**Twin-arm tracked bomb disposal robot: product brief**

**Who and why**
- We clear suspect packages from stations, trains and offices, and build and maintain our own field equipment.
- Technicians now approach packages on foot. The robot must grip with one arm while the other aims.

**Targets**
- Volume: 60 a year
- Mass: 89 kg with batteries, for four lifters
- Width when driving: 610 mm
- Chassis length: 1,050 mm, for stair landings
- Stairs: 40 degrees, without a package
- Level speed: 7 km/h
- Lift: a 29 kg package
- Grip: packages 220 mm wide
- Grip reach: 550 mm beyond the tracks, and 1,600 mm above the floor
- Overview camera: 850 mm up in use, below 600 mm in the van
- Mixed work on one charge: 2 hours

**Must fit**
- Two electrically fired tools with 32 mm round bodies, 8 kg together, on the aiming arm
- 24 V supply; depots must be able to buy replacement batteries locally

**Use and safety**
- Rain, mud and dust: IP54
- Control by radio, or by cable where radio is forbidden
- The operator sees ahead, behind, into the grip, along the aim and from above
- One blow on the robot stops all motion
- Tools stay dead until someone at the robot arms them
- Arms hold their load when power fails

**Cost and making**
- Parts and labour: under €55,000 a robot
- Our workshop cuts, welds and machines metal in small batches
- Budget for one moulding tool at most; two fitters assemble

**Design reasoning**

## What the brief asks of the machine

Three cases set the sizes:

- **Stairs.** I expect about 102 kg, above the target, and size the drive for that: 102 × 9.81 × sin 40° = 643 N.
- **A package at full reach.** 29 kg weighs 285 N. It loads every joint from jaws to shoulder.
- **A narrow aisle.** Tracks, hull and arms share 610 mm.

## Choices that fix the layout

| Question | Chosen | Alternative | Why the alternative loses |
|---|---|---|---|
| Track drive | Ribbed belt on pneumatic tyres | Toothed belt on rigid sprockets | Needs accurate belt teeth and separate springing |
| Arm extension | Telescope | Elbow halfway to the wrist | Elbow must hold 285 N × 0.93 m = 265 N m and carry another large drive |
| Shoulder lift | Two bought linear actuators | Gearbox on the pivot | About 500 N m needs a costly gearbox |
| Battery | Two 12 V lead-acid blocks | Lithium pack | Lighter, but harder for depots to replace locally |

The cost aim also makes both arms share their outer tubes, shoulders, actuators and screw drives.

## Tracks and drive within 610 mm

The hull is 308 mm wide. Its 8 mm sides carry the axles and motor mounts, so chain pull stays in one plate. The two 190 mm motors cannot lie end to end in the 292 mm between the walls. They lie across the hull, one behind the other.

Each motor gives 37 N m at 245 rpm. Sprockets of 11 and 16 teeth give 37 × 16/11 × 0.97 = 52 N m a side. Counted cautiously at the lug tips, 146 mm from the axle, both sides push 712 N. Belt speed is 168 rpm × 2π × 0.1275 m, or 8.1 km/h.

Chains drive all three axles on each side, so any loaded tyre can drive the belt. If one 06B chain carries a side's whole torque, it pulls 52/0.032 = 1.6 kN, against a breaking load of about 8.9 kN.

The flat run is 637 mm long and spans two stair pitches of about 300 mm. HDPE blocks support the belt between wheels. Over its ribs, the belt is 25 mm shorter than the path round the free tyres, so inflation tensions it. Sixteen guides a track keep it on, with 1 mm clearance each side of the tyre.

A hand-lowered bar trails two rollers 237 mm behind the rear axles; at 327 mm they would make the robot 1,133 mm long, too much for the landings. They touch after about 2.5° of rearing. Leaning back 40° on them, with its centre of mass above the middle axles, the robot tips only if that lies over 556 mm / tan 40° + 32 mm = 695 mm up; the shoulders are at 360 mm. How far it rocks as each stair edge leaves the tracks is to be tested.

## Carrying 29 kg at the end of an arm

| Joint | Load from the package | Available |
|---|---|---|
| Shoulder, level | 285 N × 1.46 m = 416 N m, plus about 80 for the arm | 2 × 3.3 kN × 106 mm = 700 N m |
| Shoulder, 100°, claw bent back to level | 285 N × 0.58 m = 165 N m, plus about 20 for the arm | 2 × 3.3 kN × 35 mm = 231 N m |
| Claw telescope, fully out | Guide loads of (2.3 + 2.0) kN × 0.2 = 860 N friction; with the arm raised 30° and the claw level, 0.2 × (2 × 248 N m / 0.133 m + 247 N) + 143 N = about 940 N, before the claw's own weight | 1,200 N |
| Claw wrist | 285 N × 0.395 m = 113 N m | 12 N m × 32 × 0.4 = 154 N m |
| Claw roll | 285 N × offset | 8 N m × 42/22 = 15 N m |

The roll drive therefore allows a full package to hang only about 53 mm off its axis.

A 35 × 3 mm inner tube slides in a 50 × 3 mm square tube. The package bends the inner tube to about 120 MPa at the collar. The claw's tube is 7075-T6, which yields at about 503 MPa, to leave a reserve for knocks. The outer tube sees 44 MPa where the welded levers begin; beside a weld, 6061-T6 yields at about 105 MPa. A 90 mm stop sleeve limits the claw's stroke to 320 mm and keeps its guide centres 133 mm apart.

The worm drive turns the corner at the wrist, so its motor lies back above the tube. Actuator, wrist and roll brakes, with self-locking telescope and grip screws, hold the load without power.

## Jaws that stay parallel

Each jaw is a four-bar linkage. One screw moves both through bronze die blocks. For 300 N at each pad, the screw needs at most about 4.1 kN before friction; it is rated at 4.5 kN, and whether the jaws' own friction fits in the difference has to be worked out. Fingers and links are 7075-T6. Their peak stress is estimated at 330 MPa against a 503 MPa yield, still to be tested.

The grip motor stays on the fixed side of the roll bearing, so the claw turns endlessly without a slip ring. The grip motor must follow the roll, or the jaws would move.

## Aiming and looking down

The aiming head carries two 32 mm clamps, four lasers and two cameras. Its cable passes through the hub, so dowels stop rotation at 157.5° each way. The overview camera slides 200 mm on a hand-set mast. The mast folds forward by 70°; a motor there would add mass for an occasional adjustment. Upright, it rests with a heel on its foot; without that, and with the lock pin drawn, it would fall back 20° onto the anti-flip bar.

## Pieces for sixty robots

At this volume, cutting programs and simple fixtures cost less than casting tools. The track takes the one mould.

| Family | Material | Process and shape |
|---|---|---|
| Belly, hull sides, top frame | Aluminium 5052-H32 | Laser cut, belly bent at 4 mm inside radius, TIG welded |
| Rails | Aluminium 6063-T6 | Sawn and drilled profile |
| Posts, gear cases, wrist cheeks | Aluminium 6061-T6 | Milled; bearing seats open to a face |
| Fingers, palm, claw fork | Aluminium 7075-T6 | Milled from plate; pin bores in fingers and palm reamed |
| Lips of the finger tips | Stainless steel 304 | Milled from strip |
| Axles | Steel 42CrMo4 | Turned, keyways milled |
| Shoulder, rod and finger bushes | Phosphor bronze | Turned |
| Skid blocks | HDPE | Milled |
| Tracks | Natural rubber | Moulded, then riveted to guides |

Actuators, gearmotors, worm sets, chains, wheels, cameras and radio are bought.

## Power, stopping and cables

An 80 A fuse joins the 13 Ah blocks. A contactor feeds all drives; the tail's stop button opens its coil circuit. The tool pair has no supply until the deck key is turned, and a relay keeps it shorted until the console arms it. The head board then has its own firing relays.

Arm cables leave plugs at the tail, loop round the shoulders and cross the telescopes in energy chains. The radio also has a tether socket.

## Building it and opening it again

The welded hull receives its nose and tail fittings first, then axles, motors and chains, then electronics, deck and mast. Bench-built arms follow. Hoods and battery go on before the wheels; the tracks are pulled over soft tyres, which are then inflated.

Four thumb screws free the battery hood and two the pack. With the pack out, the rear hood, once unscrewed, slides forward to expose the board, amplifier and contactor. Metal stops set the deck gasket's squeeze from 2.4 to 1.6 mm.

## Check against the brief

The model that follows doesn't yet have the load sensor that the reach limit needs, and can't be released without it.

| Target | Verdict |
|---|---|
| 60 a year, one moulding tool | Tooling met: only the track needs a mould; two-fitter output to be tested |
| 89 kg | **Missed:** about 102 kg estimated. Buyer to decide: a fifth lifter, which makes each share 20 kg against the 22 kg planned, or a ramp |
| 610 mm wide | Met when driving, at 608 mm: the controller holds the head ahead while the tracks run, as turned about 45° it makes the robot 616 mm wide |
| 1,050 mm long | Met: 929 mm over the tracks with the anti-flip bar up, 1,042 mm with it down |
| 40° stairs | 712 N against 643 N; track grip, losses and rocking on the anti-flip bar to be tested |
| 7 km/h | Met by calculation: 8.1 km/h |
| Lift 29 kg | **Missed** until the reach limit works: nothing yet stops a heavy package short of tipping the robot. Joint drives suffice if the package's centre is within about 53 mm of the roll axis, except that the claw's own weight must still be added to the telescope's 940 N; tipping, pad grip and lips to be tested |
| 220 mm grip | Met: 250 mm between the pads, less 2 × 14 mm for the lips, leaves 222 mm |
| Reach 550 and 1,600 mm | Met: 607 and 1,777 mm to pad centre with the jaws fully open, more as they close; the reach limit allows heavy packages less |
| Camera 850 and 600 mm | Met: lens at 982 mm, folded top at 510 mm |
| 2 hours | To be tested; if the blocks give three quarters of their 13 Ah at this rate, average draw must stay below about 4.9 A. Full speed on the level takes about 20 A, so the buyer must say how much of the time is driving |
| Tools 32 mm, 8 kg | Clamps fit. With the aiming arm fully out, 8 kg takes 0.2 × (2 × 57 N m / 0.043 m + 78 N) = 546 N of its telescope's 1,200 N; the head's own weight is to be added before release, and recoil to be tested |
| 24 V, local batteries | 24 V met; local supply of 12 V, 13 Ah blocks that fit 83 × 175 × 130 mm to be checked |
| IP54 | To be tested |
| Radio or cable | Both provided; link to be tested, and that the radio stays silent on the cable |
| Five views | Met with six cameras |
| Stop, arming, holding | Provided; fault tests remain |
| €55,000 | Not costed: prices and labour hours have to be added up before release; bought drives, shared arm parts and lead-acid blocks serve it |

The drive has almost no reserve at 45°. At full reach, 29 kg nearly tips the robot, so operators must keep heavy packages close. The claw's shoulder needs a load sensor, as its actuators report only their position, so that the controller can stop both arms short of tipping and still let them draw in, at limits to be tested; heavy packages lose reach by it. Where the sensor sits is to be worked out, and how its signal reaches the control board: all eight poles of the actuators' plug are taken. Holding one by friction alone needs a coefficient of 285/600 = 0.48, doubtful on wet surfaces. So each finger tip has a thin steel lip, which carries the package from below once the claw is rolled a quarter turn to the left; the two pass each other as the jaws shut. Whether they get under 29 kg on a wet floor, and hold it, is to be tested. A package gripped higher up meets only their steel edges, 14 mm proud of the pads and 36 mm apart along the jaws, and may slip or twist; that too is to be tested. Four screws take the lips off where the pads alone must grip. They take 28 of the 30 mm that the jaws open beyond the target. Tilted back past 75°, the head's junction box can meet the wrist, so the controller limits rotation there.

design.py (build123d, millimetres) builds the pieces and their assembly, and ends with product, the parts list, where each made piece names the folder of its shop programs. Its other words: bodies: what moves as one, the first standing still; joins: how the copies of a body hold; joints: a tree, each at 0 in the pose drawn; stops: copies that meet at the end of a range; loops: pins that close a linkage; couples: gears, screws, belts and cables; order: each copy with the way it comes from, and how far; show: about six seconds of the product at work; yearly: how many are made in a year; spec: the ratings, loads, sizes and flows of such a product; drives: what moves each axis; tools: tool points with their payload; harnesses: wires and cables with their ends, holds and runs, cut to length; tolerances: datums, sizes and fits that matter, by piece. Part 1 of 5:

FILE: design.py
"""Twin-arm tracked bomb disposal robot. It faces -x; the claw arm is on its right (+y), the aiming head on its left."""

import functools
import math
from contextlib import contextmanager

from build123d import *


# ---- Running gear
AXLE_PITCH = 318.5  # 0.6 under the taut centres of a chain of 88 links, for the scatter of the hull
AXLE_X = {"front": -AXLE_PITCH, "middle": 0, "rear": AXLE_PITCH}
TYRE_R, TYRE_W, RIM_R, TREAD_BLOCKS = 125, 80, 52, 36  # 10 x 3.00-4, 254 across when free
TRACK_Y, TRACK_W, BELT_T = 260, 76, 5
LUGS, LUG_H, LUG_FOOT, LUG_TOP = 32, 16, 36, 15
RIBS, RIB_H, RIB_FOOT, RIB_TOP = 5, 2, 6, 3  # inside the belt, to each lug
BELT_R = TYRE_R + BELT_T
AXLE_Z = BELT_R + LUG_H
GUIDE_W, GUIDE_T, GUIDE_HALF, GUIDE_LEG = 22, 3, 41, 52
GUIDE_SLOT, GUIDE_SLOT_W = (14, 40), 7
RIVET_Y, RIVET_HEAD = 20, 13
RIM_BOLT_CIRCLE, RIM_BOLTS = 70, 5
AXLE_D = 20
CARRIER_L, CARRIER_CIRCLE = 68, 66
SPROCKET_Y, SPROCKET_W = (100, 126), (26, 18)  # hubs of the inboard and outboard row: the chains' pins run 6.75 apart, 4.5 from the mount and 4.25 from the wall
CHAINS = {"06B": (9.525, 8.2, 6.35, 5.8, 10.8), "08B": (12.7, 11.8, 8.5, 7.8, 14.6)}  # ISO 606: pitch, plate height, roller, inner and outer width
CHAIN_PINS = {"06B": (3.28, 13.5), "08B": (4.45, 17)}  # ISO 606: diameter and length; a connecting link stands out 3.3 and 3.9 more at most
AXLE_KEY_L, MOTOR_KEY_L = 40, 25
AXLE_TEETH, DRIVE_TEETH, MOTOR_TEETH = 21, 16, 11  # 06B from axle to axle, 08B from the motor
MOTOR_X, MOTOR_Z = {-1: 217.2, 1: 114}, 122  # left and right gearmotor, set for new chains of 30 and 46 links
MOTOR_FACE, MOTOR_D, MOTOR_L, MOTOR_CIRCLE, MOTOR_HUB = 90, 80, 190, 65, (4, 30)
MOUNT_T, MOUNT_X, MOUNT_Z, MOUNT_POST_D = 10, (-48, 52), (-43, 46.5), 18
MOUNT_POSTS = {-1: [(-38, 37), (42, 10)], 1: [(-38, 37), (-38.5, -31)]}  # bolted to the hull's side, clear of the skid block
MOUNT_PROP = {-1: (12, (-10, -36)), 1: (14, (42, 10))}  # the third post only bears on the side
MOUNT_TRAVEL, CAM_D, CAM_T, CAM_THROW, CAM_PIN_X = (-4, 2), 32, 4, 3, 17.5  # 2 back to close a chain, 4 forward for its wear
SHOE_X, SHOE_D, SHOE_L, SHOE_THROW, SHOE_NUT = 118, 40, 18, 10, 7
TENSIONER_X, TENSIONER_D, TENSIONER_L, TENSIONER_THROW = -90, 30, 40.5, 8

# ---- Hull
HULL_X, HULL_Y, SIDE_T = 372, 154, 8
BELLY_Z, BELLY_X, NOSE_Z, BELLY_T, BELLY_BEND = 74, 288, 128, 3, 4
DECK_Z, DECK_T, FRAME_T, FRAME_X, FRAME_Y = 224, 5, 10, 350, 114
FRAME_BAYS, FRAME_BAY_Y = [(-340, -302), (-260, -172), (-112, -42), (-18, 12), (62, 98), (132, 218)], 134  # the ledge is cut back between its screws and ties
GASKET_T, GASKET_GAP = 2.4, 1.6  # 3/32 inch closed-cell EPDM sponge, squeezed by a third, down to metal washers that lie in its holes
FRAME_TOP = DECK_Z - DECK_T - GASKET_GAP
TUB_TOP = FRAME_TOP - FRAME_T
FLOOR_Z = BELLY_Z + BELLY_T
WALL_Y = HULL_Y - SIDE_T
ARM_Y, RAIL = 127, 40  # 40 x 40 profile, slot 8
RAIL_TOP = DECK_Z + RAIL
SLOT_FLOOR, SLOT_LIP = 7.8, 15.7
RAIL_BOLT_X = (-290, -160, -30, 110, 230, 337)
RAIL_BOLTS = [(x, s * ARM_Y) for x in RAIL_BOLT_X for s in (-1, 1)]
DECK_SCREWS = [(x, y) for x in (-361, 361) for y in (-62, 62)]
REST_X = -335
HOOD_X, HOOD_HALF, HOOD_H, HOOD_T, HOOD_BEND, HOOD_FLANGE = 128, 111, 36, 2, 8, 16
HOOD_Y = 103
HOOD_GASKET_T, HOOD_GAP = 3, 2  # closed-cell EPDM sponge, which thumb screws squeeze by a third
HOOD_SCREWS = {hood: [(x, s * y) for x in (-121, 121) for s in (-1, 1)] for hood, y in (("Battery", 60), ("Electronics", 44))}
HATCH_HALF, HATCH_LAND = 103, 6
SKID_X, SKID_Z, SKID_H, SKID_L = 160, 70, 58, 136
SKID_RAMP, SKID_GROOVE, SKID_FLARE, SKID_BRIDGE = 6, 26, 8, 26
SKID_SCREWS = [(-18, 18), (18, 18)]
BUMPER_Z, BUMPER_H, BUMPER_L, BUMPER_BOLT_Y, EYE_Y = 147, 25, 28, 102, 136
CAMERA_Z, CAMERA_D, CAMERA_SCREW = 186, 32, 15.5
LAMP_X, LAMP_SCREW_Z, LAMP_LEAD_Z = -362, (168, 196), 182
SOCKET_Y, SOCKET_Z, SOCKET_D = {"Arm socket": 88, "Actuator socket": 120}, 184, 16
FLIP_AT, FLIP_Y, FLIP_L, FLIP_T, FLIP_SCREW_Z = (394, 118), 44, 183, 8, (25, 78)  # anti-flip bar
FLIP_DOWN, FLIP_LOCK_R = 118, 32  # let down, its rollers trail 237 behind the rear axles and touch after 2.5 degrees of rearing
FLIP_BAR_D, ROLLER_D, ROLLER_W, ROLLER_SEAT = 20, 44, 16, 16
LOCK_R, LOCK_D, LOCK_STROKE = 24, 6, 6
BREATHER_AT = (-160, 190)
SIDE_SCREWS = [(226, 199), (241, 199)]  # they close a pair of accessory threads
BATTERY = (83, 175, 130)  # 12 V 13 Ah block
BATTERY_X, PILLAR_X, POLE = -HOOD_X, 93, (24, 70)
STRAP_X, STRAP_W, STRAP_T = 30, 30, 1.5
PACK_LID_X, PACK_LID_T, PACK_LID_RISE, PACK_PLUG = 60, 5, 25, (52, -36)
TRAY_X, TRAY_Y, TRAY_Z, TRAY_T = (20, 275), 96, 170, 2
TRAY_SCREWS = [(14, -86), (48, 72), (165, 0), (268, -60), (268, 60)]  # pillars before, between and behind the motors
BOARD_AT, BOARD, STANDOFF_H = (172, 0), (116, 160), 8
BOARD_SCREWS = [(x, y) for x in (-53, 53) for y in (-75, 0, 75)]
AMPLIFIER_AT, AMPLIFIER_SCREWS = (60, 0), [(x, y) for x in (-28, 28) for y in (-52, 52)]
RADIO_AT, RADIO_SCREWS = (8, 0), [(0, -45), (0, 45)]
BOARD_INLET = [(-40, 11), (-40, 25)]  # the supply's leads are soldered in here
CONTACTOR_AT, CONTACTOR, CONTACTOR_STUD_X, CONTACTOR_SCREWS = (62, -78), (46, 32, 32), 12, [(-29, 0), (29, 0)]
STOP_Z, REAR_CAMERA_Z = 192, 158  # in the middle of the tail
DECK_SWITCHES = {"Power switch": (298, -44), "Arming switch": (333, -68)}
DECK_SOCKETS = {"Charging socket": (271, -66), "Tether socket": (333, 68)}
SPEAKER_Y, SPEAKER_D, SPEAKER_SCREW = 60, 46, 21  # in the slope of the tail
AERIAL_AT, AERIAL_D, AERIAL_L = (294, 39), 27, 400

# ---- Shoulders; an arm's own frame has its origin on the shoulder pin and -x along the tube
SHOULDER = (345, 360)
ARM_ANGLE = {"claw": 13, "head": 28}
ARM_SIDE = {"claw": 1, "head": -1}
SHOULDER_SWING = 100
SHOULDER_PIN_D, PIN_CIRCLE = 22, 13
POST_Y, POST_T, POST_R = 33, 12, 22
FOOT_X, FOOT_T, FOOT_NUT_X, POST_SCREW_X = (-110, 24), 14, (-97, -29, 13), (-98, -43, 12)
FOOT_DOWEL_X, YOKE_DOWEL_X, RAIL_DOWEL_Y, RAIL_DOWEL_DEPTH = -55, 2, 9, 4  # they take the actuators' thrust of 3.8 kN
LEVER_PIN, LEVER_T, ROD_BUSH_D = (-84, 72), 6, 16
LEVER_BLOCK_SCREWS = [(-90, 42)]
TAIL_AT, TAIL_LEAN, STEM_L = (44, 42), -30, 22
ACTUATOR_PIN, ACTUATOR_Y, ACTUATOR_PIN_D, ACTUATOR_PIN_L = (32, 280), 55, 12, 135
ACTUATOR_TUBE, ROD_D, ROD_L = 258, 20, 215
YOKE_NUT_X = (-21, 24)

# ---- Telescopes
TUBE, TUBE_WALL, TUBE_X = 50, 3, (-510, -44)
COLLAR, COLLAR_L, COLLAR_SPIGOT, GUIDE_BUSH_D = 54, 35, 17, 39
BUSH_PIN_X = TUBE_X[0] - 18
COLLAR_SCREWS = [(TUBE_X[0] + 9, z) for z in (-17, 17)]
GUARD_SCREWS = [(x, z) for x in (-534, -521) for z in (-20, 20)]
GUARD_T, GUARD_LIP, GUARD_BOSS = 2, 20, (-503, -38)
SIDE_PLATE_X, SIDE_PLATE_Z, SIDE_PLATE_T = (-492, -168), (-22, 33), 1.5
INNER_D, INNER_WALL = 35, 3
STOP_SLEEVE_L = 90  # fully out, the claw's inner tube is guided over 176 mm
INNER_L = {"claw": 555 + STOP_SLEEVE_L, "head": 563}
STROKE = {"claw": 410 - STOP_SLEEVE_L, "head": 410}
EXTENSION = {"claw": STROKE["claw"], "head": 166}
PISTON_X, PISTON_L = -47, 36  # its rear face, drawn in
LEAD_D, LEAD, LEAD_L = 14, 3, 452  # Tr14x3
ROOT_L, ROOT_WALL, ROOT_LOW = 28, 14, -69
LEAD_GEAR_TOP = 23  # from the gear case's front
ROOT_SCREWS = [(-38, 18), (-38, -20), (-38, -62)]
ROOT_COVER_SCREWS = [(y, z) for y in (-20.5, 20.5) for z in (20.5, -21, -64)]
RETAINER_CIRCLE = 35
MODULE, GEAR_W, BACKLASH, LEAD_TEETH = 1.5, 8, 0.12, 28
ROOT_MOTOR_Z = -MODULE * LEAD_TEETH
GEARMOTOR_D, GEARMOTOR_L, GEARMOTOR_CIRCLE, GEARMOTOR_PILOT, GEARMOTOR_SHAFT = 32, 96, 26, 16, 24
WRIST_MOTOR_L, SHAFT_D, SHAFT_KEY = 110, 10, 3
MOTOR_LEAD = 86  # from a gearmotor's face to its socket or leads
CARRIER_X, CLAMP_SCREW_Y, CLAMP_H, CLAMP_L, TRUNK_D = -427, 10.5, 17, 10, 7.4
CHAIN_PITCH, CHAIN_H, CHAIN_W, CHAIN_WALL, CHAIN_FLOOR, CHAIN_PIN_D = 20, 15, 24, 2, 1.5, 5
CHAIN_LINKS, BEND_LINKS, BEND_SWING, CHAIN_CAMBER = 34, 10, 18, 4
LOWER_LINKS = {"claw": 1, "head": 7}
CHAIN_REACH = {"Fixed": 20, "Moving": 24}  # from a clamp to the first pin
CHAIN_Z = CHAIN_FLOOR + CLAMP_H / 2

# ---- Wrist module; origin on the head's output axis. The claw's differs by its larger worm wheel
WRIST_RISE, WRIST_BACK = 10, 46
WRIST_HALF, CHEEK_T, WRIST_TOP, WRIST_FRONT, WRIST_END = 18, 5, 58, -40, 170
WORM_Z, WORM_D, WORM_MODULE, WORM_END, WHEEL_KEY_L = 40, 20, 2.5, 36, 25
WORM_RATIO = {"claw": 32, "head": 24}
WHEEL_AT = {"claw": (-8, -10), "head": (0, 0)}  # the output axis: centres 50 and 40
WHEEL_ROOM, WHEEL_HALF, WORM_CAP_T, WORM_SHIM = {"claw": 88, "head": 68}, 13, 5, 0.5
CASE_SCREWS = {"claw": [(39, 12), (40, -24)], "head": [(-35, 18), (38, 11), (36, -21)]}
CROWN_SCREW, GREASE_PORT = (-24, 52), (0, 52)
MOTOR_PLATE_SCREWS = [(WORM_END + 4, WORM_Z + z) for z in (-10, 10)]
END_BLOCK_SCREWS = [(WRIST_END - 6, 29), (WRIST_END - 6, 43)]
TUBE_SADDLE_SCREWS = [(55, 12), (91, 12)]
BRACKET_END, BRACKET_T = 186, 2
SPIGOT_SCREWS = [(60, -WRIST_RISE), (86, -WRIST_RISE)]
CAP_SCREWS = [(y, WORM_Z + z) for y in (-14, 14) for z in (-14, 14)]
HUB_SQUARE, HUB_DEPTH, HUB_SCREW = 19, 5.5, 5.5
HUB_PLAY, HUB_RELIEF = 0.08, 0.3  # across the flats, and from the shaft's shoulder to the fork plate
WRIST_ANGLE = {"claw": -22, "head": 22}
WRIST_RANGE = {"claw": (-97, 118), "head": (-133, 117)}

# ---- Fork and turning unit of claw and head; the unit's origin is on the motor face, z along its axis
FORK_Y, FORK_T = 23.5, 8
FORK_L = {"claw": 114, "head": 86}
PINION_TEETH, GEAR_TEETH = 22, 42
POD_MOTOR_Y = MODULE * (PINION_TEETH + GEAR_TEETH) / 2
POD_L, POD_HALF, POD_Y, POD_ENTRY, GLAND_L = 126, 29, 68, 110, 7
POD_SCREWS = [(10, -21.5), (10, 21.5), (92, -21.5)]
POD_WINDOW, POD_GLAND = (60, 0), {"claw": "Cable gland", "head": "Wide gland"}
POD_COVER_SCREWS = [(POD_WINDOW[0] + x, z) for x in (-19, 19) for z in (-9, 9)]
FORK_LEAD = ((8, 11), (34, 17))  # cable slot
PLATE_T, CASE_TOP, CASE_WALL = 6, 31, 6
UNIT_SCREWS = [(x, y) for x in (-28, 28) for y in (-FORK_Y - FORK_T / 2, FORK_Y + FORK_T / 2)]
PLATE_SCREWS = [(-22, 57), (22, 57)]
RING_CIRCLE, SPINDLE_CIRCLE, RING_D, RING_BORE, RING_W, RING_SHOULDER = 57, 28, 70, 20, 12, 36  # crossed roller bearing RU42
TABLE_Z, PILOT_Z = 44, 27
UNIT_DOWELS = [(-26, 43), (26, 43)]
HEAD_SWING, HEAD_STOP_R = 157.5, 50
GREASE_Z = 16
GRIP_GEAR_Z, ROLL_GEAR_Z = 7.5, 16.5

# ---- Claw, in the wrist's frame; the upper jaw is given
FINGER_ROOT, FINGER_TIP = (-194, 34), (-340, 89)
LINK_ROOT, LINK_TIP = (-202, 18), (-348, 73)
FINGER_T, LINK_Y, LINK_T, PALM_Y, PALM_T = 8, 8.5, 3, 12, 4
NUT_PIN_Z, NUT_HALF, GRIP_LEAD, JAW_PIN_D, ROOT_PIN_D = 12, 8, 3, 5, 8
ROOT_PIN_SEAT = 7.97  # reamed 0.4% tight for a hardened dowel
DIE, FINGER_BOSS, FINGER_BUSH_D = 8, 8.2, 10
PALM_FLANGE, PALM_PILOT = 6, 2
PALM_X = -FORK_L["claw"] - TABLE_Z
PALM_HALF, PALM_DOWEL_D, PALM_DOWEL_SEAT = 34, 6, 5.98  # reamed 0.3% tight in the block
PALM_SCREWS, PALM_DOWELS = ([(PALM_X - 5.5, s * z) for s in (-1, 1)] for z in (28.5, 20))
PALM_SLOT_W, PALM_SLOT_L = 6.05, 6.6  # for the upper dowel, along the line between the two
BRIDGE_X = -214
BRIDGE_SCREWS = [(BRIDGE_X - 4, z) for z in (-7.5, 7.5)]
PAD_Z, PAD_T, PAD_X, TIP_W = 62, 4, (-430, -360), 24
TOE_IN = 0.4  # the play of the pins brings the pads parallel under load
LIP_X, LIP_L, LIP_REACH, LIP_T, LIP_GAP = {-1: -413, 1: -377}, 32, 14, 2.5, 0.5  # upper and lower jaw's lip, side by side so that they pass
LIP_TOP, LIP_SCREWS = 74.5, [(-8, 70), (8, 70)]

# ---- Aiming head; origin on the tilt axis, z along the axis of rotation, -x the line of aim
HEAD_Z, HEAD_T = FORK_L["head"] + TABLE_Z, 10
HEAD_TOP = HEAD_Z + HEAD_T
LASER_Y, LASER_X, LASER_Z, LASER_D = (-94, -23, 23, 94), -15, 56, 20
HOLDER_SCREW_X = (-12, 12)
SADDLE_Y, SADDLE_X, SADDLE_Z, SADDLE_BORE, SADDLE_SCREW_Y, SADDLE_FOOT_Y = (-58.5, 58.5), 62, 40, 32, 24, 10
AIM_CAMERA_X, AIM_SCREW_X = -28, (-10, 10)
BOX_AT, BOX = (84, -86, HEAD_Z - 40), (45, 88, 80)  # middle of its front face; depth, width, height
BOX_WALL, BOX_HANGERS = 10, [(5, -28), (5, 28)]
BOX_SOCKETS = [(-21, -18), (-21, 18)]
TOOL_SOCKET = (10, -18)
BOX_LID_SCREWS = [(y, z) for y in (-39.5, 39.5) for z in (-35.5, 35.5)]
HEAD_BOARD, HEAD_BOARD_X = (70, 62), 16
HEAD_BOARD_SCREWS = [(28, -25), (28, 25), (-30, 0)]

# ---- Mast
MAST_X, MAST_D, MAST_INNER_D, MAST_TOP, MAST_TRAVEL = 350, 35, 30, 566, 200
MAST_FOOT_T, MAST_SCREWS = 10, [(11, -42), (11, 42)]
FOLD_Z, FOLD_Y, FOLD_SWING = 261, 25, 70  # folded forward, the mast is under the stowed height of 570
MAST_SOCKET, MAST_INNER_WALL, MAST_GROOVE = (272, 300), 3, 1.8
MAST_RING_Z, MAST_RING_D = 525, 42.5
MAST_STOP_Z, MAST_KNOB_Z, MAST_COLLAR_D = 558, 580, 47
MAST_INNER_Z = (300, 645)
PAN_Z, PAN_CIRCLE, PAN_CASE_CIRCLE = 649, 18, 26
YOKE_Z, YOKE_Y, YOKE_T = (654, 700), 34, 14
YOKE_SCREWS = [(-12, 666), (12, 666)]
TILT_Z, TILT_CIRCLE, TILT_SCREWS = 778, 33, [(-8, 0), (8, 0)]
ZOOM_X, ZOOM_Y, ZOOM_Z, ZOOM_LIP, LENS_Z = (-46, 62), 31, (-28, 35), 9, 4
ZOOM_LID_SCREWS = [(x, y) for x in (ZOOM_X[0] + 4.2, ZOOM_X[1] - 4.2) for y in (4.2 - ZOOM_Y, ZOOM_Y - 4.2)]
ZOOM_SCREWS = [(-15, 0), (25, 0)]

# ---- Standards
PITCH = {3: 0.5, 4: 0.7, 5: 0.8, 6: 1.0, 8: 1.25, 10: 1.5}
CLEARANCE = {3: 3.4, 4: 4.5, 5: 5.5, 6: 6.6, 8: 9}
SUNK_HEAD = {3: 6.72, 4: 8.96, 5: 11.2, 6: 13.44, 8: 17.92}  # ISO 10642
SEAL_WASHER_T = 1
BEARING_PRESS = 0.02  # seats N7
DOWEL_SEAT = 4.98  # reamed 0.4% tight for a dowel of 5
BEARINGS = {"6004": (20, 27, 42, 12), "3000": (10, 15.1, 26, 12), "7002": (15, 20.6, 32, 9), "71804": (20, 24.5, 32, 7), "6905": (25, 30.2, 42, 9)}
X, Y, Z = Vector(1, 0, 0), Vector(0, 1, 0), Vector(0, 0, 1)
WAYS = {"x": X, "y": Y, "z": Z}
PLANES = {"x": Plane.YZ, "y": Plane.XZ, "z": Plane.XY}
CENTRE = [(0, 0)]


# ======== Sketches and features. A sketch across x has the coordinates (y, z), across y (x, z), across z (x, y).


def polar(r, angle, centre=(0, 0)):
    return centre[0] + r * math.cos(math.radians(angle)), centre[1] + r * math.sin(math.radians(angle))


def circle_of(d, count, first=0, centre=(0, 0)):
    return [polar(d / 2, first + 360 * k / count, centre) for k in range(count)]


def square_of(half, centre=(0, 0)):
    return [(centre[0] + u, centre[1] + v) for u in (-half, half) for v in (-half, half)]


def shifted(points, by):
    return [(u + by[0], v + by[1]) for u, v in points]


def spot(axis, point, level):
    return PLANES[axis].from_local_coords(tuple(point)) + WAYS[axis] * level


def along(point, way, x_dir=None):
    """A place at point with its z along way."""
    way = Vector(way)
    return Plane(point, x_dir or (Z if abs(way.X) > 0.9 else X), way).location


def outline(corners):
    """A closed sketch through corners (u, v), or (u, v, radius) where the corner is rounded."""
    points, runs = [Vector(*c[:2]) for c in corners], []
    for k, (corner, p) in enumerate(zip(corners, points)):
        if len(corner) < 3 or not corner[2]:
            runs.append([p])
            continue
        a, b = (points[k - 1] - p).normalized(), (points[(k + 1) % len(points)] - p).normalized()
        half, r = math.acos(a.dot(b)) / 2, corner[2]
        runs.append([p + a * (r / math.tan(half)), p + (a + b).normalized() * (r / math.sin(half) - r), p + b * (r / math.tan(half))])
    edges = []
    for run, following in zip(runs, runs[1:] + runs[:1]):
        if len(run) == 3:
            edges.append(Edge.make_three_point_arc(*run))
        if (run[-1] - following[0]).length > 1e-6:
            edges.append(Edge.make_line(run[-1], following[0]))
    face = Face(Wire(edges))
    return face if face.normal_at().Z > 0 else -face


def rect(u0, u1, v0, v1, r=0):
    return outline([(u0, v0, r), (u1, v0, r), (u1, v1, r), (u0, v1, r)])


def centred(width, height, r=0, at=(0, 0)):
    return rect(at[0] - width / 2, at[0] + width / 2, at[1] - height / 2, at[1] + height / 2, r)


def disc(d, at=(0, 0)):
    return Face(Wire.make_circle(d / 2, Plane(origin=(*at, 0))))


def slot(a, b, width):
    turn = math.degrees(math.atan2(b[1] - a[1], b[0] - a[0]))
    return Pos((a[0] + b[0]) / 2, (a[1] + b[1]) / 2) * Rot(0, 0, turn) * centred(math.dist(a, b) + width, width, width / 2)


def hexagon(across):
    return outline(circle_of(across / math.cos(math.pi / 6), 6))


def symmetric(corners):
    """The corners of the right half, and their mirror images."""
    return corners + [(-c[0], *c[1:]) for c in reversed(corners)]


def pad(sketches, axis, start, end, mode=Mode.ADD):
    """Extrudes sketches along an axis."""
    place = Pos(WAYS[axis] * min(start, end)) * PLANES[axis].location
    faces = [place * f for s in (sketches if isinstance(sketches, list) else [sketches]) for f in s.faces()]
    extrude(faces, abs(end - start), dir=WAYS[axis], mode=mode)


def pocket(sketches, axis, start, end):
    pad(sketches, axis, start, end, Mode.SUBTRACT)


def turned(profile, places=(Location(),), mode=Mode.ADD):
    """Revolves a profile of (diameter, z) about the z of each place."""
    solid = Solid.revolve(Plane.XZ * outline([(p[0] / 2, *p[1:]) for p in profile]), 360, Axis.Z)
    add([place * solid for place in places], mode=mode)


def ring(bore, d, z0, z1, edge=0.0):
    """The profile of a plain ring or, with no bore, a pin."""
    outer = [(d - 2 * edge, z0), (d, z0 + edge), (d, z1 - edge), (d - 2 * edge, z1)] if edge else [(d, z0), (d, z1)]
    return [(bore, z0), *outer, (bore, z1)]


def sink(profile, axis, points, start, end):
    way = WAYS[axis] * math.copysign(1, end - start)
    turned(profile, [along(spot(axis, p, start), way) for p in points], Mode.SUBTRACT)


def holes(d, axis, points, start, end):
    pocket([disc(d, p) for p in points], axis, start, end)


def clear(size, axis, points, start, end):
    holes(CLEARANCE[size], axis, points, start, end)


def seat(d, axis, points, start, end, lead=0.5):
    """A fitted bore with a lead-in chamfer at start."""
    depth = abs(end - start)
    sink([(0, 0), (d + 2 * lead, 0), (d, lead), (d, depth), (0, depth)], axis, points, start, end)


def countersunk(size, axis, points, start, end):
    d, head, depth = CLEARANCE[size], SUNK_HEAD[size], abs(end - start)
    sink([(0, 0), (head, 0), (d, (head - d) / 2), (d, depth), (0, depth)], axis, points, start, end)


def tapped(size, axis, points, start, end):
    """A blind thread from start to end, drilled three pitches deeper."""
    core, depth = size - PITCH[size], abs(end - start)
    floor = depth + 3 * PITCH[size]
    sink([(0, 0), (size, 0), (size, depth), (core, depth), (core, floor), (0, floor + 0.3 * core)], axis, points, start, end)


def keyway(bore, width, start, end, turns=(0,)):
    """DIN 6885 hub keyways, D10, turned so far from +x."""
    half = (width + KEYWAY_PLAY) / 2
    pocket([Rot(0, 0, turn) * rect(0, bore / 2 + KEYWAY_DEPTH[width], -half, half) for turn in turns], "z", start, end)


KEYWAY_DEPTH, KEYWAY_PLAY = {2: 1.0, 3: 1.4, 6: 2.8, 8: 3.3}, 0.06


def gear_outline(teeth):
    """Involute teeth of 20 degrees, the first on +x."""
    pitch_r = MODULE * teeth / 2
    base, root, tip = pitch_r * math.cos(math.radians(20)), pitch_r - 1.25 * MODULE, pitch_r + MODULE
    involute = lambda r: math.tan(math.acos(base / r)) - math.acos(base / r)
    half = lambda r: math.degrees((math.pi * MODULE / 2 - BACKLASH) / (2 * pitch_r) + involute(pitch_r) - involute(max(r, base)))
    low = max(base, root)
    radii, edges = (low, (low + tip) / 2, tip), []
    for k in range(teeth):
        a, following = 360 * k / teeth, 360 * (k + 1) / teeth
        for side in (-1, 1):
            edges.append(Edge.make_three_point_arc(*(polar(r, a + side * half(r)) for r in radii)))
            if low > root:
                edges.append(Edge.make_line(polar(root, a + side * half(low)), polar(low, a + side * half(low))))
        edges.append(Edge.make_three_point_arc(*(polar(tip, a + s * half(tip)) for s in (-1, 0, 1))))
        edges.append(Edge.make_line(polar(root, a + half(low)), polar(root, following - half(low))))
    return Face(Wire(edges))


def thread(d, start, end, male=False, pitch=None):
    return {"male": male, "d": d, "pitch": pitch or PITCH[d], "from": list(start), "to": list(end)}


def threads(d, axis, points, start, end):
    return [thread(d, spot(axis, p, start), spot(axis, p, end)) for p in points]


# ======== The list of pieces: each function below enters its piece here

PIECES, MAKERS = {}, {}
ALU, SHEET, STRONG, STAINLESS = "aluminium 6061-T6", "aluminium 5052-H32", "aluminium 7075-T6", "stainless steel 303"
STEEL, BRONZE, ACETAL = "alloy steel 42CrMo4", "phosphor bronze", "acetal (POM)"
BLACK, GREY, RUBBER, PLASTIC = "#1c1d22 anodised aluminium", "#3a3c40 paint", "black rubber", "black plastic"


def listed(name, entry):
    def enter(make):
        PIECES[name], MAKERS[name] = entry, functools.cache(make)
        return make

    return enter


def made(name, material=ALU, finish=BLACK, **more):
    return listed(name, {"folder": name.lower().replace(" ", "_"), "material": material, "finish": finish, **more})


def bought(name, sold_as, finish="steel", **more):
    return listed(name, {"bought": sold_as, "finish": finish, **more})


# ======== Standard parts


def make_screw(standard, d, length):
    key = {3: 2, 4: 2.5, 5: 3, 6: 4, 8: 5}[d]
    tip = [(0, -length), (0.78 * d, -length), (d, 0.11 * d - length)]
    with BuildPart() as part:
        if standard == "ISO10642":
            top = 0
            turned([*tip, (d, (d - SUNK_HEAD[d]) / 2), (SUNK_HEAD[d], 0), (0, 0)])
        elif standard == "ISO7380":
            top, head = 0.55 * d, {3: 5.7, 4: 7.6, 5: 9.5, 6: 10.5, 8: 14}[d]
            turned([*tip, (d, 0), (head, 0), (head, 0.15 * top), (0.78 * head, 0.75 * top, 0.6 * d), (0.42 * head, top), (0, top)])
        elif standard == "ISO4762":
            top, head, key = d, {3: 5.5, 4: 7, 5: 8.5, 6: 10, 8: 13}[d], {3: 2.5, 4: 3, 5: 4, 6: 5, 8: 6}[d]
            turned([*tip, (d, 0), (head, 0), (head, 0.9 * d), (0.9 * head, d), (0, d)])
        else:
            turned([*tip, (d, 0), (0, 0)])
            pad(hexagon({6: 10, 8: 13}[d]), "z", 0, 0.66 * d)
        if standard != "ISO4017":
            pocket(hexagon(key), "z", top - 0.45 * d, top)
    return part.part


def make_nut(standard, d):
    across, height = {("ISO4032", 8): (13, 6.8), ("ISO4035", 16): (24, 8)}[standard, d]
    with BuildPart() as part:
        pad(hexagon(across) - disc(d), "z", 0, height)
    return part.part


def make_plain_ring(bore, d, width):
    with BuildPart() as part:
        turned(ring(bore, d, 0, width))
    return part.part


def make_key(width, height, length):
    """It lies along z and stands on x = 0."""
    with BuildPart() as part:
        pad(centred(width, length, width / 2), "x", 0, height)
    return part.part


def standard_part(name, sold_as, make, *sizes, finish="stainless steel", **more):
    if name not in PIECES:
        bought(name, sold_as, finish, **more)(lambda: make(*sizes))
    return name


def screw(head, d, length):
    standard = {"Cap": "ISO4762", "Button": "ISO7380", "Countersunk": "ISO10642", "Hex": "ISO4017"}[head]
    return standard_part(f"{head} screw M{d}x{length}", f"{standard} M{d}x{length}", make_screw, standard, d, length)


def make_set_screw(d, length):
    with BuildPart() as part:
        turned([(0, -length), (0.78 * d, -length), (d, 0.12 * d - length), (d, 0), (0, 0)])
        pocket(hexagon(d / 2), "z", -d / 2, 0)
    return part.part


def set_screw(d, length):
    return standard_part(f"Set screw M{d}x{length}", f"ISO4026 M{d}x{length}", make_set_screw, d, length)


def nut(standard, d):
    return standard_part(f"Nut M{d}", f"{standard} M{d}", make_nut, standard, d)


def washer(d):
    sizes = {5: (5.3, 15, 1.2), 6: (6.4, 18, 1.6), 8: (8.4, 24, 2)}[d]
    return standard_part(f"Wide washer M{d}", f"wide washer DIN 9021 for M{d}", make_plain_ring, *sizes, material="stainless steel 304")


def sealing_washer(d):
    bore, outside = {4: (4.5, 7), 5: (5.7, 9)}[d]
    sold_as = f"bonded seal {bore}x{outside}x{SEAL_WASHER_T}, stainless ring with NBR lip"
    return standard_part(f"Bonded seal M{d}", sold_as, make_plain_ring, bore, outside, SEAL_WASHER_T, material="stainless steel 304")


def gasket_stop(d):
    """A washer as thick as the squeezed gasket, so that the screw clamps through metal."""
    sold_as, *sizes = {4: (f"spacer ring 4.3x7x{HOOD_GAP}", 4.3, 7, HOOD_GAP), 6: ("ISO7089 M6", 6.4, 12, GASKET_GAP), 8: ("ISO7089 M8", 8.4, 16, GASKET_GAP)}[d]
    return standard_part(f"Gasket stop M{d}", sold_as, make_plain_ring, *sizes, material="stainless steel 304")


def key(width, height, length):
    size = f"{width}x{height}x{length}"
    return standard_part(f"Key {size}", f"parallel key DIN 6885 A {size}", make_key, width, height, length, material="steel C45")


def bearing(number):
    """The names of a ball bearing's outer and inner ring; the deep groove ones are sealed, 2RS."""
    bore, split, d, width = BEARINGS[number]
    sold_as = f"angular contact ball bearing {number} A, {bore}x{d}x{width}" if number[0] == "7" else f"BEARING {number}"
    if number[0] == "3":
        sold_as = f"double-row angular contact ball bearing {number} 2RS, {bore}x{d}x{width}"
    return (standard_part(f"Bearing {number} outer", sold_as, make_plain_ring, split + 0.1, d, width),
            standard_part(f"Bearing {number} inner", sold_as, make_plain_ring, bore, split, width))


def make_thumb_screw(d, length):
    with BuildPart() as part:
        turned([(0, -length), (d - 1, -length), (d, 0.5 - length), (d, 0), (2 * d, 0), (2 * d, 1.5 * d), (4 * d, 1.5 * d, 0.5), (4 * d, 2.3 * d, 0.5), (0, 2.3 * d)])
    return part.part


def thumb_screw(d, length):
    return standard_part(f"Thumb screw M{d}x{length}", f"knurled thumb screw DIN 464 M{d}x{length}", make_thumb_screw, d, length,
                         material=STAINLESS, threads=[thread(d, (0, 0, 0), (0, 0, -length), True)])


def make_panel_nut(d, across, height):
    with BuildPart() as part:
        pad(hexagon(across) - disc(d), "z", 0, height)
    return part.part


def panel_nut(d):
    pitch, across, height = {12: (1, 16, 3), 20: (1, 25, 3)}[d]
    return standard_part(f"Panel nut M{d}", f"panel nut M{d}x{pitch}", make_panel_nut, d, across, height, finish="nickel", material="brass C360",
                         threads=[thread(d, (0, 0, 0), (0, 0, height), pitch=pitch)])


@bought("Track rivet", "belt rivet 4x14 with flat head 13", material="stainless steel 304", set=True)
def make_track_rivet():
    """Drawn as set: its wide head lies on the rubber, and its shank is closed over the guide."""
    grip = GUIDE_T + BELT_T
    with BuildPart() as part:
        turned([(0, 2.4), (7, 2.4, 2.3), (7, 0), (4, 0), (4, -grip), (RIVET_HEAD, -grip), (RIVET_HEAD, -grip - 1.2, 0.8), (0, -grip - 1.2)])
    return part.part


@bought("Slot nut", "T-slot nut M8, slot 8", material="steel C45", threads=threads(8, "z", CENTRE, 3.3, -4.7))
def make_slot_nut():
    with BuildPart() as part:
        pad(outline(symmetric([(6.5, -4.7), (6.5, 0), (3.95, 0), (3.95, 3.3)])), "x", -10, 10)
        holes(8, "z", CENTRE, -5, 4)
    return part.part


@bought("Standoff", "STANDOFF M3x8")
def make_standoff():
    return make_plain_ring(3, 4.2, STANDOFF_H)


@bought("Clinch nut", "CLINCH M4", "zinc steel")
def make_clinch_nut():
    with BuildPart() as part:
        turned([(4, -0.9), (5.4, -0.9), (5.4, 0), (7.9, 0), (7.9, 2), (4, 2)])
    return part.part


@bought("Board spacer", "nylon spacer 3.2x6x6", "white plastic", material="PA6")
def make_board_spacer():
    return make_plain_ring(3.2, 6, HEAD_BOARD_X - BOX_WALL)


@bought("Star knob", "star knob 32 with stud M8x25", PLASTIC, material="PA6", grams=24, threads=[thread(8, (0, 0, 0), (0, 0, -25), True)])
def make_star_knob():
    with BuildPart() as part:
        turned([(0, -25), (7, -25), (8, -24.5), (8, 0), (15, 0), (15, 10), (32, 12, 1), (32, 21, 2), (0, 21)])
        holes(12, "z", circle_of(36, 5), 9, 21)
    return part.part


@bought("Rail knob", "knurled knob 22 with stud M8x12", PLASTIC, material="PA6", grams=12, threads=[thread(8, (0, 0, 0), (0, 0, -12), True)])
def make_rail_knob():
    """It clamps an accessory to the rail."""
    with BuildPart() as part:
        turned([(0, -12), (7, -12), (8, -11.5), (8, 0), (15, 0), (15, 5), (22, 6), (22, 16, 3), (0, 16)])
        holes(3, "z", circle_of(23, 12), 5, 16)
    return part.part


@bought("Buffer", "rubber buffer 32x15 with stud M8x10", RUBBER, grams=24, threads=[thread(8, (0, 0, 0), (0, 0, -10), True)])
def make_buffer():
    with BuildPart() as part:
        turned([(0, -10), (8, -10), (8, 0), (32, 0), (32, 15, 3), (0, 15)])
    return part.part


@bought("Eye bolt", "eye bolt DIN 580 M8", "stainless steel", grams=60, threads=[thread(8, (0, 0, 0), (0, 0, -13), True)])
def make_eye_bolt():
    with BuildPart() as part:
        turned([(0, -13), (8, -13), (8, 0), (20, 0), (20, 3), (12, 7), (0, 7)])
        with Locations(along((0, 0, 20), X)):
            Torus(14, 4)
    return part.part


@bought("Tie mount", "bonded cable tie mount 12x12", PLASTIC, material="PA6", grams=0.6)
def make_tie_mount():
    with BuildPart() as part:
        pad(centred(12, 12, 2), "z", 0, 1)
        pad(centred(10, 4, 0, (0, 2)) - centred(5, 1.8, 0, (0, 1.9)), "y", -2.5, 2.5)
    return part.part


# ======== Hull: a welded tub with a screwed deck

HULL_LINE = symmetric([(BELLY_X, BELLY_Z), (HULL_X, NOSE_Z), (HULL_X, TUB_TOP)])
MOUNT_BOLTS = {s: shifted(posts, (MOTOR_X[s], MOTOR_Z)) for s, posts in MOUNT_POSTS.items()}
CAMERAS = {-1: (0, CAMERA_Z), 1: (0, REAR_CAMERA_Z)}
PILLARS = [(BATTERY_X - PILLAR_X, 0), (BATTERY_X + PILLAR_X, 0)]
FLIP_SCREWS = [(s * FLIP_Y, FLIP_AT[1] + z) for s in (-1, 1) for z in FLIP_SCREW_Z]
MAST_BOLTS = shifted(MAST_SCREWS, (MAST_X, 0))
BUMPER_BOLTS = [(-BUMPER_BOLT_Y, BUMPER_Z), (BUMPER_BOLT_Y, BUMPER_Z)]
SLOPE = Vector(HULL_X - BELLY_X, 0, NOSE_Z - BELLY_Z)
SPEAKER_PLACE = along(Vector(BELLY_X, SPEAKER_Y, BELLY_Z) + SLOPE / 2, SLOPE.cross(Y), Y)  # z points into the hull
GRILLE, GRILLE_D = CENTRE + circle_of(18, 6) + circle_of(36, 12), 5


def pitch_radius(chain, teeth):
    return CHAINS[chain][0] / 2 / math.sin(math.pi / teeth)


TENSIONER_Z = AXLE_Z - pitch_radius("06B", AXLE_TEETH) - CHAINS["06B"][1] / 2 - TENSIONER_D / 2 + TENSIONER_THROW
SHOE_Z = AXLE_Z + pitch_radius("06B", AXLE_TEETH) - CHAINS["06B"][1] / 2 - SHOE_D / 2 + SHOE_THROW


def hull_outline():
    return outline([(x, z, BELLY_BEND + BELLY_T if z < TUB_TOP else 0) for x, z in HULL_LINE])


@made("Belly", SHEET, GREY)
def make_belly():
    slope = math.atan2(NOSE_Z - BELLY_Z, HULL_X - BELLY_X)
    inside = [(BELLY_X - BELLY_T * math.tan(slope / 2), FLOOR_Z, BELLY_BEND),
              (HULL_X - BELLY_T, NOSE_Z + BELLY_T * math.tan(math.pi / 4 - slope / 2), BELLY_BEND), (HULL_X - BELLY_T, TUB_TOP + 1)]
    with BuildPart() as part:
        pad(hull_outline() - outline(symmetric(inside)), "y", -WALL_Y, WALL_Y)
        for end, at in CAMERAS.items():
            holes(CAMERA_D + 0.5, "x", [at], 0, end * HULL_X)
            clear(3, "x", square_of(CAMERA_SCREW, at), 0, end * HULL_X)
        holes(SOCKET_D + 0.4, "x", [(0, STOP_Z)], 0, HULL_X)
        clear(8, "x", BUMPER_BOLTS, -HULL_X, 0)
        clear(6, "x", FLIP_SCREWS, 0, HULL_X)
        holes(SOCKET_D + 0.4, "x", [(s * y, SOCKET_Z) for y in SOCKET_Y.values() for s in (-1, 1)], 0, HULL_X)
        clear(4, "z", TRAY_SCREWS, BELLY_Z, FLOOR_Z)
        turned(ring(0, GRILLE_D, -1, BELLY_T + 1), [SPEAKER_PLACE * Pos(*p) for p in GRILLE], Mode.SUBTRACT)
        turned(ring(0, CLEARANCE[3], -1, BELLY_T + 1), [SPEAKER_PLACE * Pos(*p) for p in square_of(SPEAKER_SCREW)], Mode.SUBTRACT)
        clear(5, "z", PILLARS + shifted(RADIO_SCREWS, RADIO_AT), BELLY_Z, FLOOR_Z)
    return part.part


def make_hull_side(side):
    """It carries both the axles and the motor, so that the chains' pull stays in its own plane."""
    axles = [(x, AXLE_Z) for x in AXLE_X.values()]
    with BuildPart() as part:
        pad(hull_outline(), "y", -SIDE_T / 2, SIDE_T / 2)
        holes(48.3, "y", axles, -SIDE_T, SIDE_T)
        holes(5, "y", [p for a in axles for p in circle_of(CARRIER_CIRCLE, 4, 45, a)], -SIDE_T, SIDE_T)
        holes(6, "y", [(TENSIONER_X, TENSIONER_Z)], -SIDE_T, SIDE_T)
        holes(8.4, "y", [(SHOE_X, SHOE_Z)], -SIDE_T, SIDE_T)
        pocket([slot(*((x + end, z) for end in MOUNT_TRAVEL), 8.4) for x, z in MOUNT_BOLTS[side]], "y", -SIDE_T, SIDE_T)
        holes(DOWEL_SEAT, "y", shifted(MOUNT_BOLTS[side], (CAM_PIN_X, 0)), -SIDE_T, SIDE_T)
        clear(8, "y", [p for s in (-1, 1) for p in shifted(SKID_SCREWS, (s * SKID_X, SKID_Z))], -SIDE_T, SIDE_T)
        clear(4, "y", [(LAMP_X, z) for z in LAMP_SCREW_Z], -SIDE_T, SIDE_T)
        holes(12, "y", [(LAMP_X, LAMP_LEAD_Z)], -SIDE_T, SIDE_T)
        holes(10, "y", [BREATHER_AT], -SIDE_T, SIDE_T)
        holes(5, "y", SIDE_SCREWS, -SIDE_T, SIDE_T)
    return part.part


@made("Left hull side", SHEET, "#1d1f24 paint")
def make_left_hull_side():
    return make_hull_side(-1)


@made("Right hull side", SHEET, "#1d1f24 paint")
def make_right_hull_side():
    return make_hull_side(1)


@bought("Breather", "membrane breather plug M10, watertight", PLASTIC, material="PA6", threads=[thread(10, (0, 0, 0), (0, 0, -SIDE_T), True)])
def make_breather():
    """It lets the batteries' gas out of the hull."""
    with BuildPart() as part:
        turned([(0, -SIDE_T), (10, -SIDE_T), (10, 0), (13, 0), (13, 5, 1), (0, 5)])
        pad(hexagon(14), "z", 0, 3)
    return part.part


def ledge_outline():
    bays = [rect(*bay, -FRAME_BAY_Y, FRAME_BAY_Y, 8) for bay in FRAME_BAYS]
    return centred(2 * HULL_X, 2 * HULL_Y, 2) - centred(2 * FRAME_X, 2 * FRAME_Y, 10) - bays - disc(24, (MAST_X, 0))


@made("Top frame", SHEET, GREY)
def make_top_frame():
    with BuildPart() as part:
        pad(ledge_outline(), "z", 0, FRAME_T)
        holes(8, "z", MAST_BOLTS, 0, FRAME_T)
        holes(6, "z", RAIL_BOLTS, 0, FRAME_T)
        holes(5, "z", DECK_SCREWS, 0, FRAME_T)
    return part.part


@made("Deck gasket", "foam", RUBBER)
def make_deck_gasket():
    with BuildPart() as part:
        pad(ledge_outline(), "z", 0, GASKET_T)
        holes(12.4, "z", RAIL_BOLTS + DECK_SCREWS, 0, GASKET_T)
        holes(16.4, "z", MAST_BOLTS, 0, GASKET_T)
    return part.part


def hatch(x=0):
    return centred(2 * HATCH_HALF, 2 * (HOOD_Y - HATCH_LAND), 6, (x, 0))


HOODS = {"Battery": -HOOD_X, "Electronics": HOOD_X}


@made("Deck", ALU, GREY)
def make_deck():
    with BuildPart() as part:
        pad(centred(2 * HULL_X, 2 * HULL_Y, 2), "z", -DECK_T, 0)
        for hood, x in HOODS.items():
            pocket(hatch(x), "z", -DECK_T, 0)
            holes(4, "z", shifted(HOOD_SCREWS[hood], (x, 0)), -DECK_T, 0)
        clear(8, "z", MAST_BOLTS, -DECK_T, 0)
        clear(6, "z", RAIL_BOLTS, -DECK_T, 0)
        countersunk(5, "z", DECK_SCREWS, 0, -DECK_T)
        holes(SOCKET_D + 0.4, "z", [AERIAL_AT, *DECK_SOCKETS.values(), *DECK_SWITCHES.values()], -DECK_T, 0)
        holes(24, "z", [(MAST_X, 0)], -DECK_T, 0)
    return part.part


def make_hood(hood):
    t, edge = HOOD_T, HOOD_HALF + HOOD_FLANGE
    half = [(HOOD_HALF - t, HOOD_H - t, HOOD_BEND), (HOOD_HALF - t, 0, 2 * t), (edge, 0), (edge, t), (HOOD_HALF, t, t), (HOOD_HALF, HOOD_H, HOOD_BEND + t)]
    with BuildPart() as part:
        pad(outline(symmetric(half)), "y", t - HOOD_Y, HOOD_Y - t)
        clear(4, "z", HOOD_SCREWS[hood], 0, t)
        if hood == "Battery":
            holes(24, "z", CENTRE, 0, HOOD_H)
    return part.part


def make_hood_gasket(hood):
    with BuildPart() as part:
        pad(centred(2 * (HOOD_HALF + HOOD_FLANGE), 2 * HOOD_Y + 4, 2) - hatch(), "z", 0, HOOD_GASKET_T)
        holes(7.3, "z", HOOD_SCREWS[hood], 0, HOOD_GASKET_T)
    return part.part


for hood_name in HOODS:
    made(f"{hood_name} hood", SHEET, GREY)(functools.partial(make_hood, hood_name))
    made(f"{hood_name} hood gasket", "foam", RUBBER)(functools.partial(make_hood_gasket, hood_name))


@made("Hood side", SHEET, GREY)
def make_hood_side():
    """It covers the hood's whole end, the hollows under the foot bends too, so that the sealing face runs all round."""
    t, edge = HOOD_T, HOOD_HALF + HOOD_FLANGE
    with BuildPart() as part:
        pad(outline(symmetric([(edge, 0), (edge, t), (HOOD_HALF, t, t), (HOOD_HALF, HOOD_H, HOOD_BEND + t)])), "y", -t / 2, t / 2)
    return part.part


@bought("Hood vent", "self-adhesive membrane vent 44 with cap, watertight", "grey plastic", material="PA6")
def make_hood_vent():
    """It lets out the gas of a pack that is charged in place."""
    with BuildPart() as part:
        turned([(24, 0), (44, 0), (44, 4, 2), (0, 4), (0, 2), (24, 2)])
    return part.part

def rail_section():
    half = RAIL / 2
    groove = outline(symmetric([(6.1, SLOT_FLOOR, 0.5), (10, 11.8, 0.5), (10, SLOT_LIP, 0.5), (4.1, SLOT_LIP, 0.5), (4.1, half + 1)]))
    voids = [Rot(0, 0, 90 * k) * shape for k in range(4) for shape in (groove, centred(6.3, 6.3, 1.5, (15.35, 15.35)))]
    return centred(RAIL, RAIL, 3) - voids - disc(6.75)


def dowel_pair(x):
    return [(x, -RAIL_DOWEL_Y), (x, RAIL_DOWEL_Y)]


RAIL_DOWELS = dowel_pair(ACTUATOR_PIN[0] + YOKE_DOWEL_X) + dowel_pair(SHOULDER[0] + FOOT_DOWEL_X)


@made("Rail", "aluminium 6063-T6", "aluminium")
def make_rail():
    end, bolts = HULL_X - 3, [(x, 0) for x in RAIL_BOLT_X]
    with BuildPart() as part:
        pad(rail_section(), "x", -end, end)
        holes(11, "z", bolts, SLOT_LIP, RAIL)
        clear(6, "z", bolts, -RAIL, RAIL)
        sink([(0, 0), (5.1, 0), (5.1, 5), (0, 6.53)], "z", RAIL_DOWELS, RAIL / 2, 0)
        for side in (-1, 1):
            holes(8, "x", CENTRE, side * end, side * (end - 16))
    return part.part


@made("Rail cap", ALU, GREY)
def make_rail_cap():
    with BuildPart() as part:
        pad(centred(RAIL, RAIL, 3) - disc(CLEARANCE[8]), "z", 0, 3)
    return part.part


@made("Bumper", ALU, GREY)
def make_bumper():
    """A bar across the nose with a tow eye in the middle."""
    plan = [(0, HULL_Y), (-BUMPER_L, HULL_Y, 4), (-BUMPER_L, 50, 14), (-72, 22, 26)]
    bolts = [(y, 0) for y, _ in BUMPER_BOLTS]
    with BuildPart() as part:
        pad(outline(plan + [(c[0], -c[1], *c[2:]) for c in reversed(plan)]), "z", -BUMPER_H / 2, BUMPER_H / 2)
        holes(40, "z", [(-43, 0)], -BUMPER_H, BUMPER_H)
        clear(8, "x", bolts, -BUMPER_L, 0)
        tapped(8, "x", [(-EYE_Y, 0), (EYE_Y, 0)], -BUMPER_L, 16 - BUMPER_L)
    return part.part


@made("Skid block", "HDPE", PLASTIC)
def make_skid_block():
    """It carries the belt where a stair's edge pushes it up between two wheels; the inner guide fingers run on through its flared groove."""
    bell, middle, roof = [(28, -SKID_RAMP, 30), (50, 0, 3), (29, 24, 40)], TRACK_Y - GUIDE_HALF - GUIDE_T / 2 - HULL_Y, GUIDE_LEG - SKID_RAMP
    wall = lambda s: [(16, middle + s * SKID_GROOVE / 2, 30), (54, middle + s * (SKID_GROOVE / 2 + SKID_FLARE))]
    with BuildPart() as part:
        for top, length in ((SKID_H, SKID_L), (roof + SKID_BRIDGE, middle + SKID_GROOVE / 2 + 18)):
            pad(outline(symmetric([*bell, (bell[-1][0] - (top - bell[-1][1]) / 4, top, 12)])), "y", 0, length)
        pocket(outline(symmetric(wall(-1) + wall(1)[::-1])), "z", -SKID_RAMP, roof)
        tapped(8, "y", SKID_SCREWS, 0, 25)
    return part.part


FLIP_IN = FLIP_Y + 10.1
FLIP_OUT = FLIP_IN + FLIP_T
FLIP_W = 28
FLIP_STOP = polar((FLIP_W + 5) / 2, -FLIP_DOWN, polar(20, 90 - FLIP_DOWN))
PIVOT_L = 12


@made("Flip block")
def make_flip_block():
    """It has a hole for the lock pin with the bar up, another with the bar down, and one for the dowel that the bar then lies on. Its top bears on the hull's frame."""
    hull, top = HULL_X - FLIP_AT[0], FRAME_TOP - FLIP_AT[1]
    with BuildPart() as part:
        pad(outline([(hull, 14), (-12, -12, 8), (9, -31, 8), (42, -20, 9), (42, -2, 9), (11, 38, 20), (-4, top - 12, 8), (-12, top, 3), (hull, top)]), "y", -10, 10)
        holes(6, "y", CENTRE, -10, 10)
        for side in (-1, 1):
            holes(8.1, "y", CENTRE, side * 10, side * (FLIP_OUT - FLIP_Y + 0.1 - PIVOT_L))
        holes(LOCK_D + 0.3, "y", [polar(FLIP_LOCK_R, 90 - a) for a in (0, FLIP_DOWN)], -10, 10)
        holes(DOWEL_SEAT, "y", [FLIP_STOP], -10, 10)
        tapped(6, "x", [(0, z) for z in FLIP_SCREW_Z], hull, hull + 13)
    return part.part


@made("Flip arm")
def make_flip_arm():
    """With 600 N on the rollers it is bent to 45 MPa, and each lock pin sheared at 55."""
    with BuildPart() as part:
        pad(slot((0, 0), (0, FLIP_L), FLIP_W), "y", -FLIP_T / 2, FLIP_T / 2)
        holes(8.1, "y", [(0, 0), (0, FLIP_L)], -FLIP_T, FLIP_T)
        holes(10, "y", [(0, FLIP_LOCK_R)], -FLIP_T, FLIP_T)
        pocket([slot((0, z), (0, z + 30), 12) for z in (64, 118)], "y", -FLIP_T, FLIP_T)
    return part.part


@bought("Pivot screw", "shoulder screw ISO 7379 8x12, thread M6", "stainless steel", material="stainless steel 304",
        threads=[thread(6, (0, 0, -PIVOT_L), (0, 0, -PIVOT_L - 11), True)])
def make_pivot_screw():
    with BuildPart() as part:
        turned([(0, -PIVOT_L - 11), (6, -PIVOT_L - 11), (6, -PIVOT_L), (7.98, -PIVOT_L), (7.98, 0), (13, 0), (13, 5.5, 0.6), (0, 5.5)])
        pocket(hexagon(4), "z", 2, 5.5)
    return part.part


PLUNGER = "spring index plunger M10 with knob, hardened pin 6, stroke 6"


@bought("Plunger body", PLUNGER, "stainless steel", grams=18, threads=[thread(10, (0, 0, 0), (0, 0, 0.3 - FLIP_T), True)])
def make_plunger_body():
    with BuildPart() as part:
        turned(ring(LOCK_D + 0.05, 10, 0.3 - FLIP_T, 0))
        pad(hexagon(12) - disc(LOCK_D + 0.05), "z", 0, 16)
    return part.part


@bought("Plunger pin", PLUNGER, PLASTIC, material="steel C45", grams=14)
def make_plunger_pin():
    tip = 0.3 - FLIP_T - LOCK_STROKE
    with BuildPart() as part:
        turned([(0, tip), (LOCK_D - 1.2, tip), (LOCK_D, tip + 0.6), (LOCK_D, 16), (12, 16), (12, 22), (21, 25, 1), (21, 30, 2), (0, 30)])
    return part.part


@made("Flip bar")
def make_flip_bar():
    half, shoulder = FLIP_IN, FLIP_IN - ROLLER_W - 0.4
    end = [(FLIP_BAR_D, shoulder), (ROLLER_SEAT - 0.2, shoulder), (ROLLER_SEAT - 0.2, half - 0.5), (ROLLER_SEAT - 1.2, half), (0, half)]
    with BuildPart() as part:
        turned(end + [(d, -z) for d, z in reversed(end)])
        for side in (-1, 1):
            tapped(8, "z", CENTRE, side * half, side * (half - 17))
    return part.part


@made("Flip roller", ACETAL, PLASTIC)
def make_flip_roller():
    """At the foot of the stairs the rollers carry the tail until the tracks have the second nose."""
    return make_spacer(ROLLER_SEAT, ROLLER_D, ROLLER_W)


@bought("Drive camera", "sealed drive camera 12 V 2 W with infrared ring and microphone", "aluminium", grams=60,
        threads=threads(3, "z", square_of(CAMERA_SCREW), 0, -6))
def make_drive_camera():
    with BuildPart() as part:
        pad(centred(39, 39, 4), "z", -6, 0)
        turned([(0, -14), (28, -14), (28, 0), (CAMERA_D, 0), (CAMERA_D, 9, 1), (25, 9), (25, 6), (12, 6), (10, 8), (0, 8)])
        holes(3, "z", square_of(CAMERA_SCREW), -6, 0)
    return part.part


@bought("Loudspeaker", "watertight loudspeaker 50 mm, 8 ohm 3 W, with leads", PLASTIC, grams=60, threads=threads(3, "z", square_of(SPEAKER_SCREW), 0, 5))
def make_loudspeaker():
    with BuildPart() as part:
        pad(centred(50, 50, 4), "z", 0, 5)
        turned([(0, 5), (SPEAKER_D, 5), (30, 12), (30, 18), (0, 18)])
        sink([(0, 0), (SPEAKER_D - 2, 0), (14, 6), (0, 4)], "z", CENTRE, 0, 6)
        holes(3, "z", square_of(SPEAKER_SCREW), 0, 5)
    return part.part


@bought("Drive lamp", "sealed LED lamp 12 V 3 W with M8 socket", "aluminium", grams=110, threads=threads(4, "y", [(0, -14), (0, 14)], 0, 9))
def make_drive_lamp():
    with BuildPart() as part:
        pad(rect(0, 42, -33, 33, 5), "x", -20, 6)
        pocket([outline([(0, 34 * s), (7, 34 * s), (7, 16 * s)]) for s in (-1, 1)], "y", 0, 42)
        sink([(0, 0), (26, 0), (10, 7), (8, 4), (0, 4)], "x", [(22, -15), (22, 15)], -20, 0)
        holes(4, "y", [(0, -14), (0, 14)], 0, 9)
    return part.part


# ======== Running gear. Round pieces lie along z, which points outward and counts from the robot's middle.

CARRIER_END = HULL_Y + CARRIER_L
SEAL_Y = CARRIER_END - 7
HUB_Y = (TRACK_Y - 26, TRACK_Y + 24)
# Two keys, counted as one and a half, bear 68 MPa in the drive sprocket at 52 N m, and 117 at the peak
AXLE_KEYS = [(1, SPROCKET_Y[0] + 2.5 + AXLE_KEY_L / 2), (-1, SPROCKET_Y[0] + 2.5 + AXLE_KEY_L / 2), (1, sum(HUB_Y) / 2)]


@made("Bearing carrier")
def make_bearing_carrier():
    """Seats for two 6004 bearings and a 25 x 42 x 7 lip seal."""
    fit = 42 - BEARING_PRESS
    with BuildPart() as part:
        turned([(43, WALL_Y), (47, WALL_Y), (48, WALL_Y + 0.5), (48, HULL_Y), (78, HULL_Y), (78, HULL_Y + 8), (52, HULL_Y + 8, 2),
                (52, CARRIER_END - 1), (50, CARRIER_END), (43, CARRIER_END), (fit, CARRIER_END - 0.5), (fit, SEAL_Y - 12), (36, SEAL_Y - 12),
                (36, WALL_Y + 12), (fit, WALL_Y + 12), (fit, WALL_Y + 0.5)])
        clear(5, "z", circle_of(CARRIER_CIRCLE, 4, 45), HULL_Y, HULL_Y + 8)
    return part.part


@made("Axle", STEEL, "blackened steel")
def make_axle():
    inner, outer = SPROCKET_Y[0] + 0.5, HUB_Y[1] - 0.5
    with BuildPart() as part:
        turned([(0, inner), (AXLE_D - 1, inner), (AXLE_D, inner + 0.5), (AXLE_D, SEAL_Y), (24, SEAL_Y), (25, SEAL_Y + 1), (25, HUB_Y[0]),
                (AXLE_D - 0.04, HUB_Y[0]), (AXLE_D - 0.04, outer - 1), (AXLE_D - 2, outer), (0, outer)])
        tapped(8, "z", CENTRE, inner, inner + 16)
        tapped(8, "z", CENTRE, outer, outer - 16)
        for side, at in AXLE_KEYS:
            pocket(centred(6, AXLE_KEY_L, 3, (0, at)), "x", side * (AXLE_D / 2 - 3.5), side * AXLE_D)
    return part.part


def make_spacer(bore, d, length):
    with BuildPart() as part:
        turned(ring(bore, d, 0, length, 0.3))
    return part.part


@made("Bearing spacer", ALU, "aluminium")
def make_bearing_spacer():
    return make_spacer(20.5, 26, SEAL_Y - WALL_Y - 24)
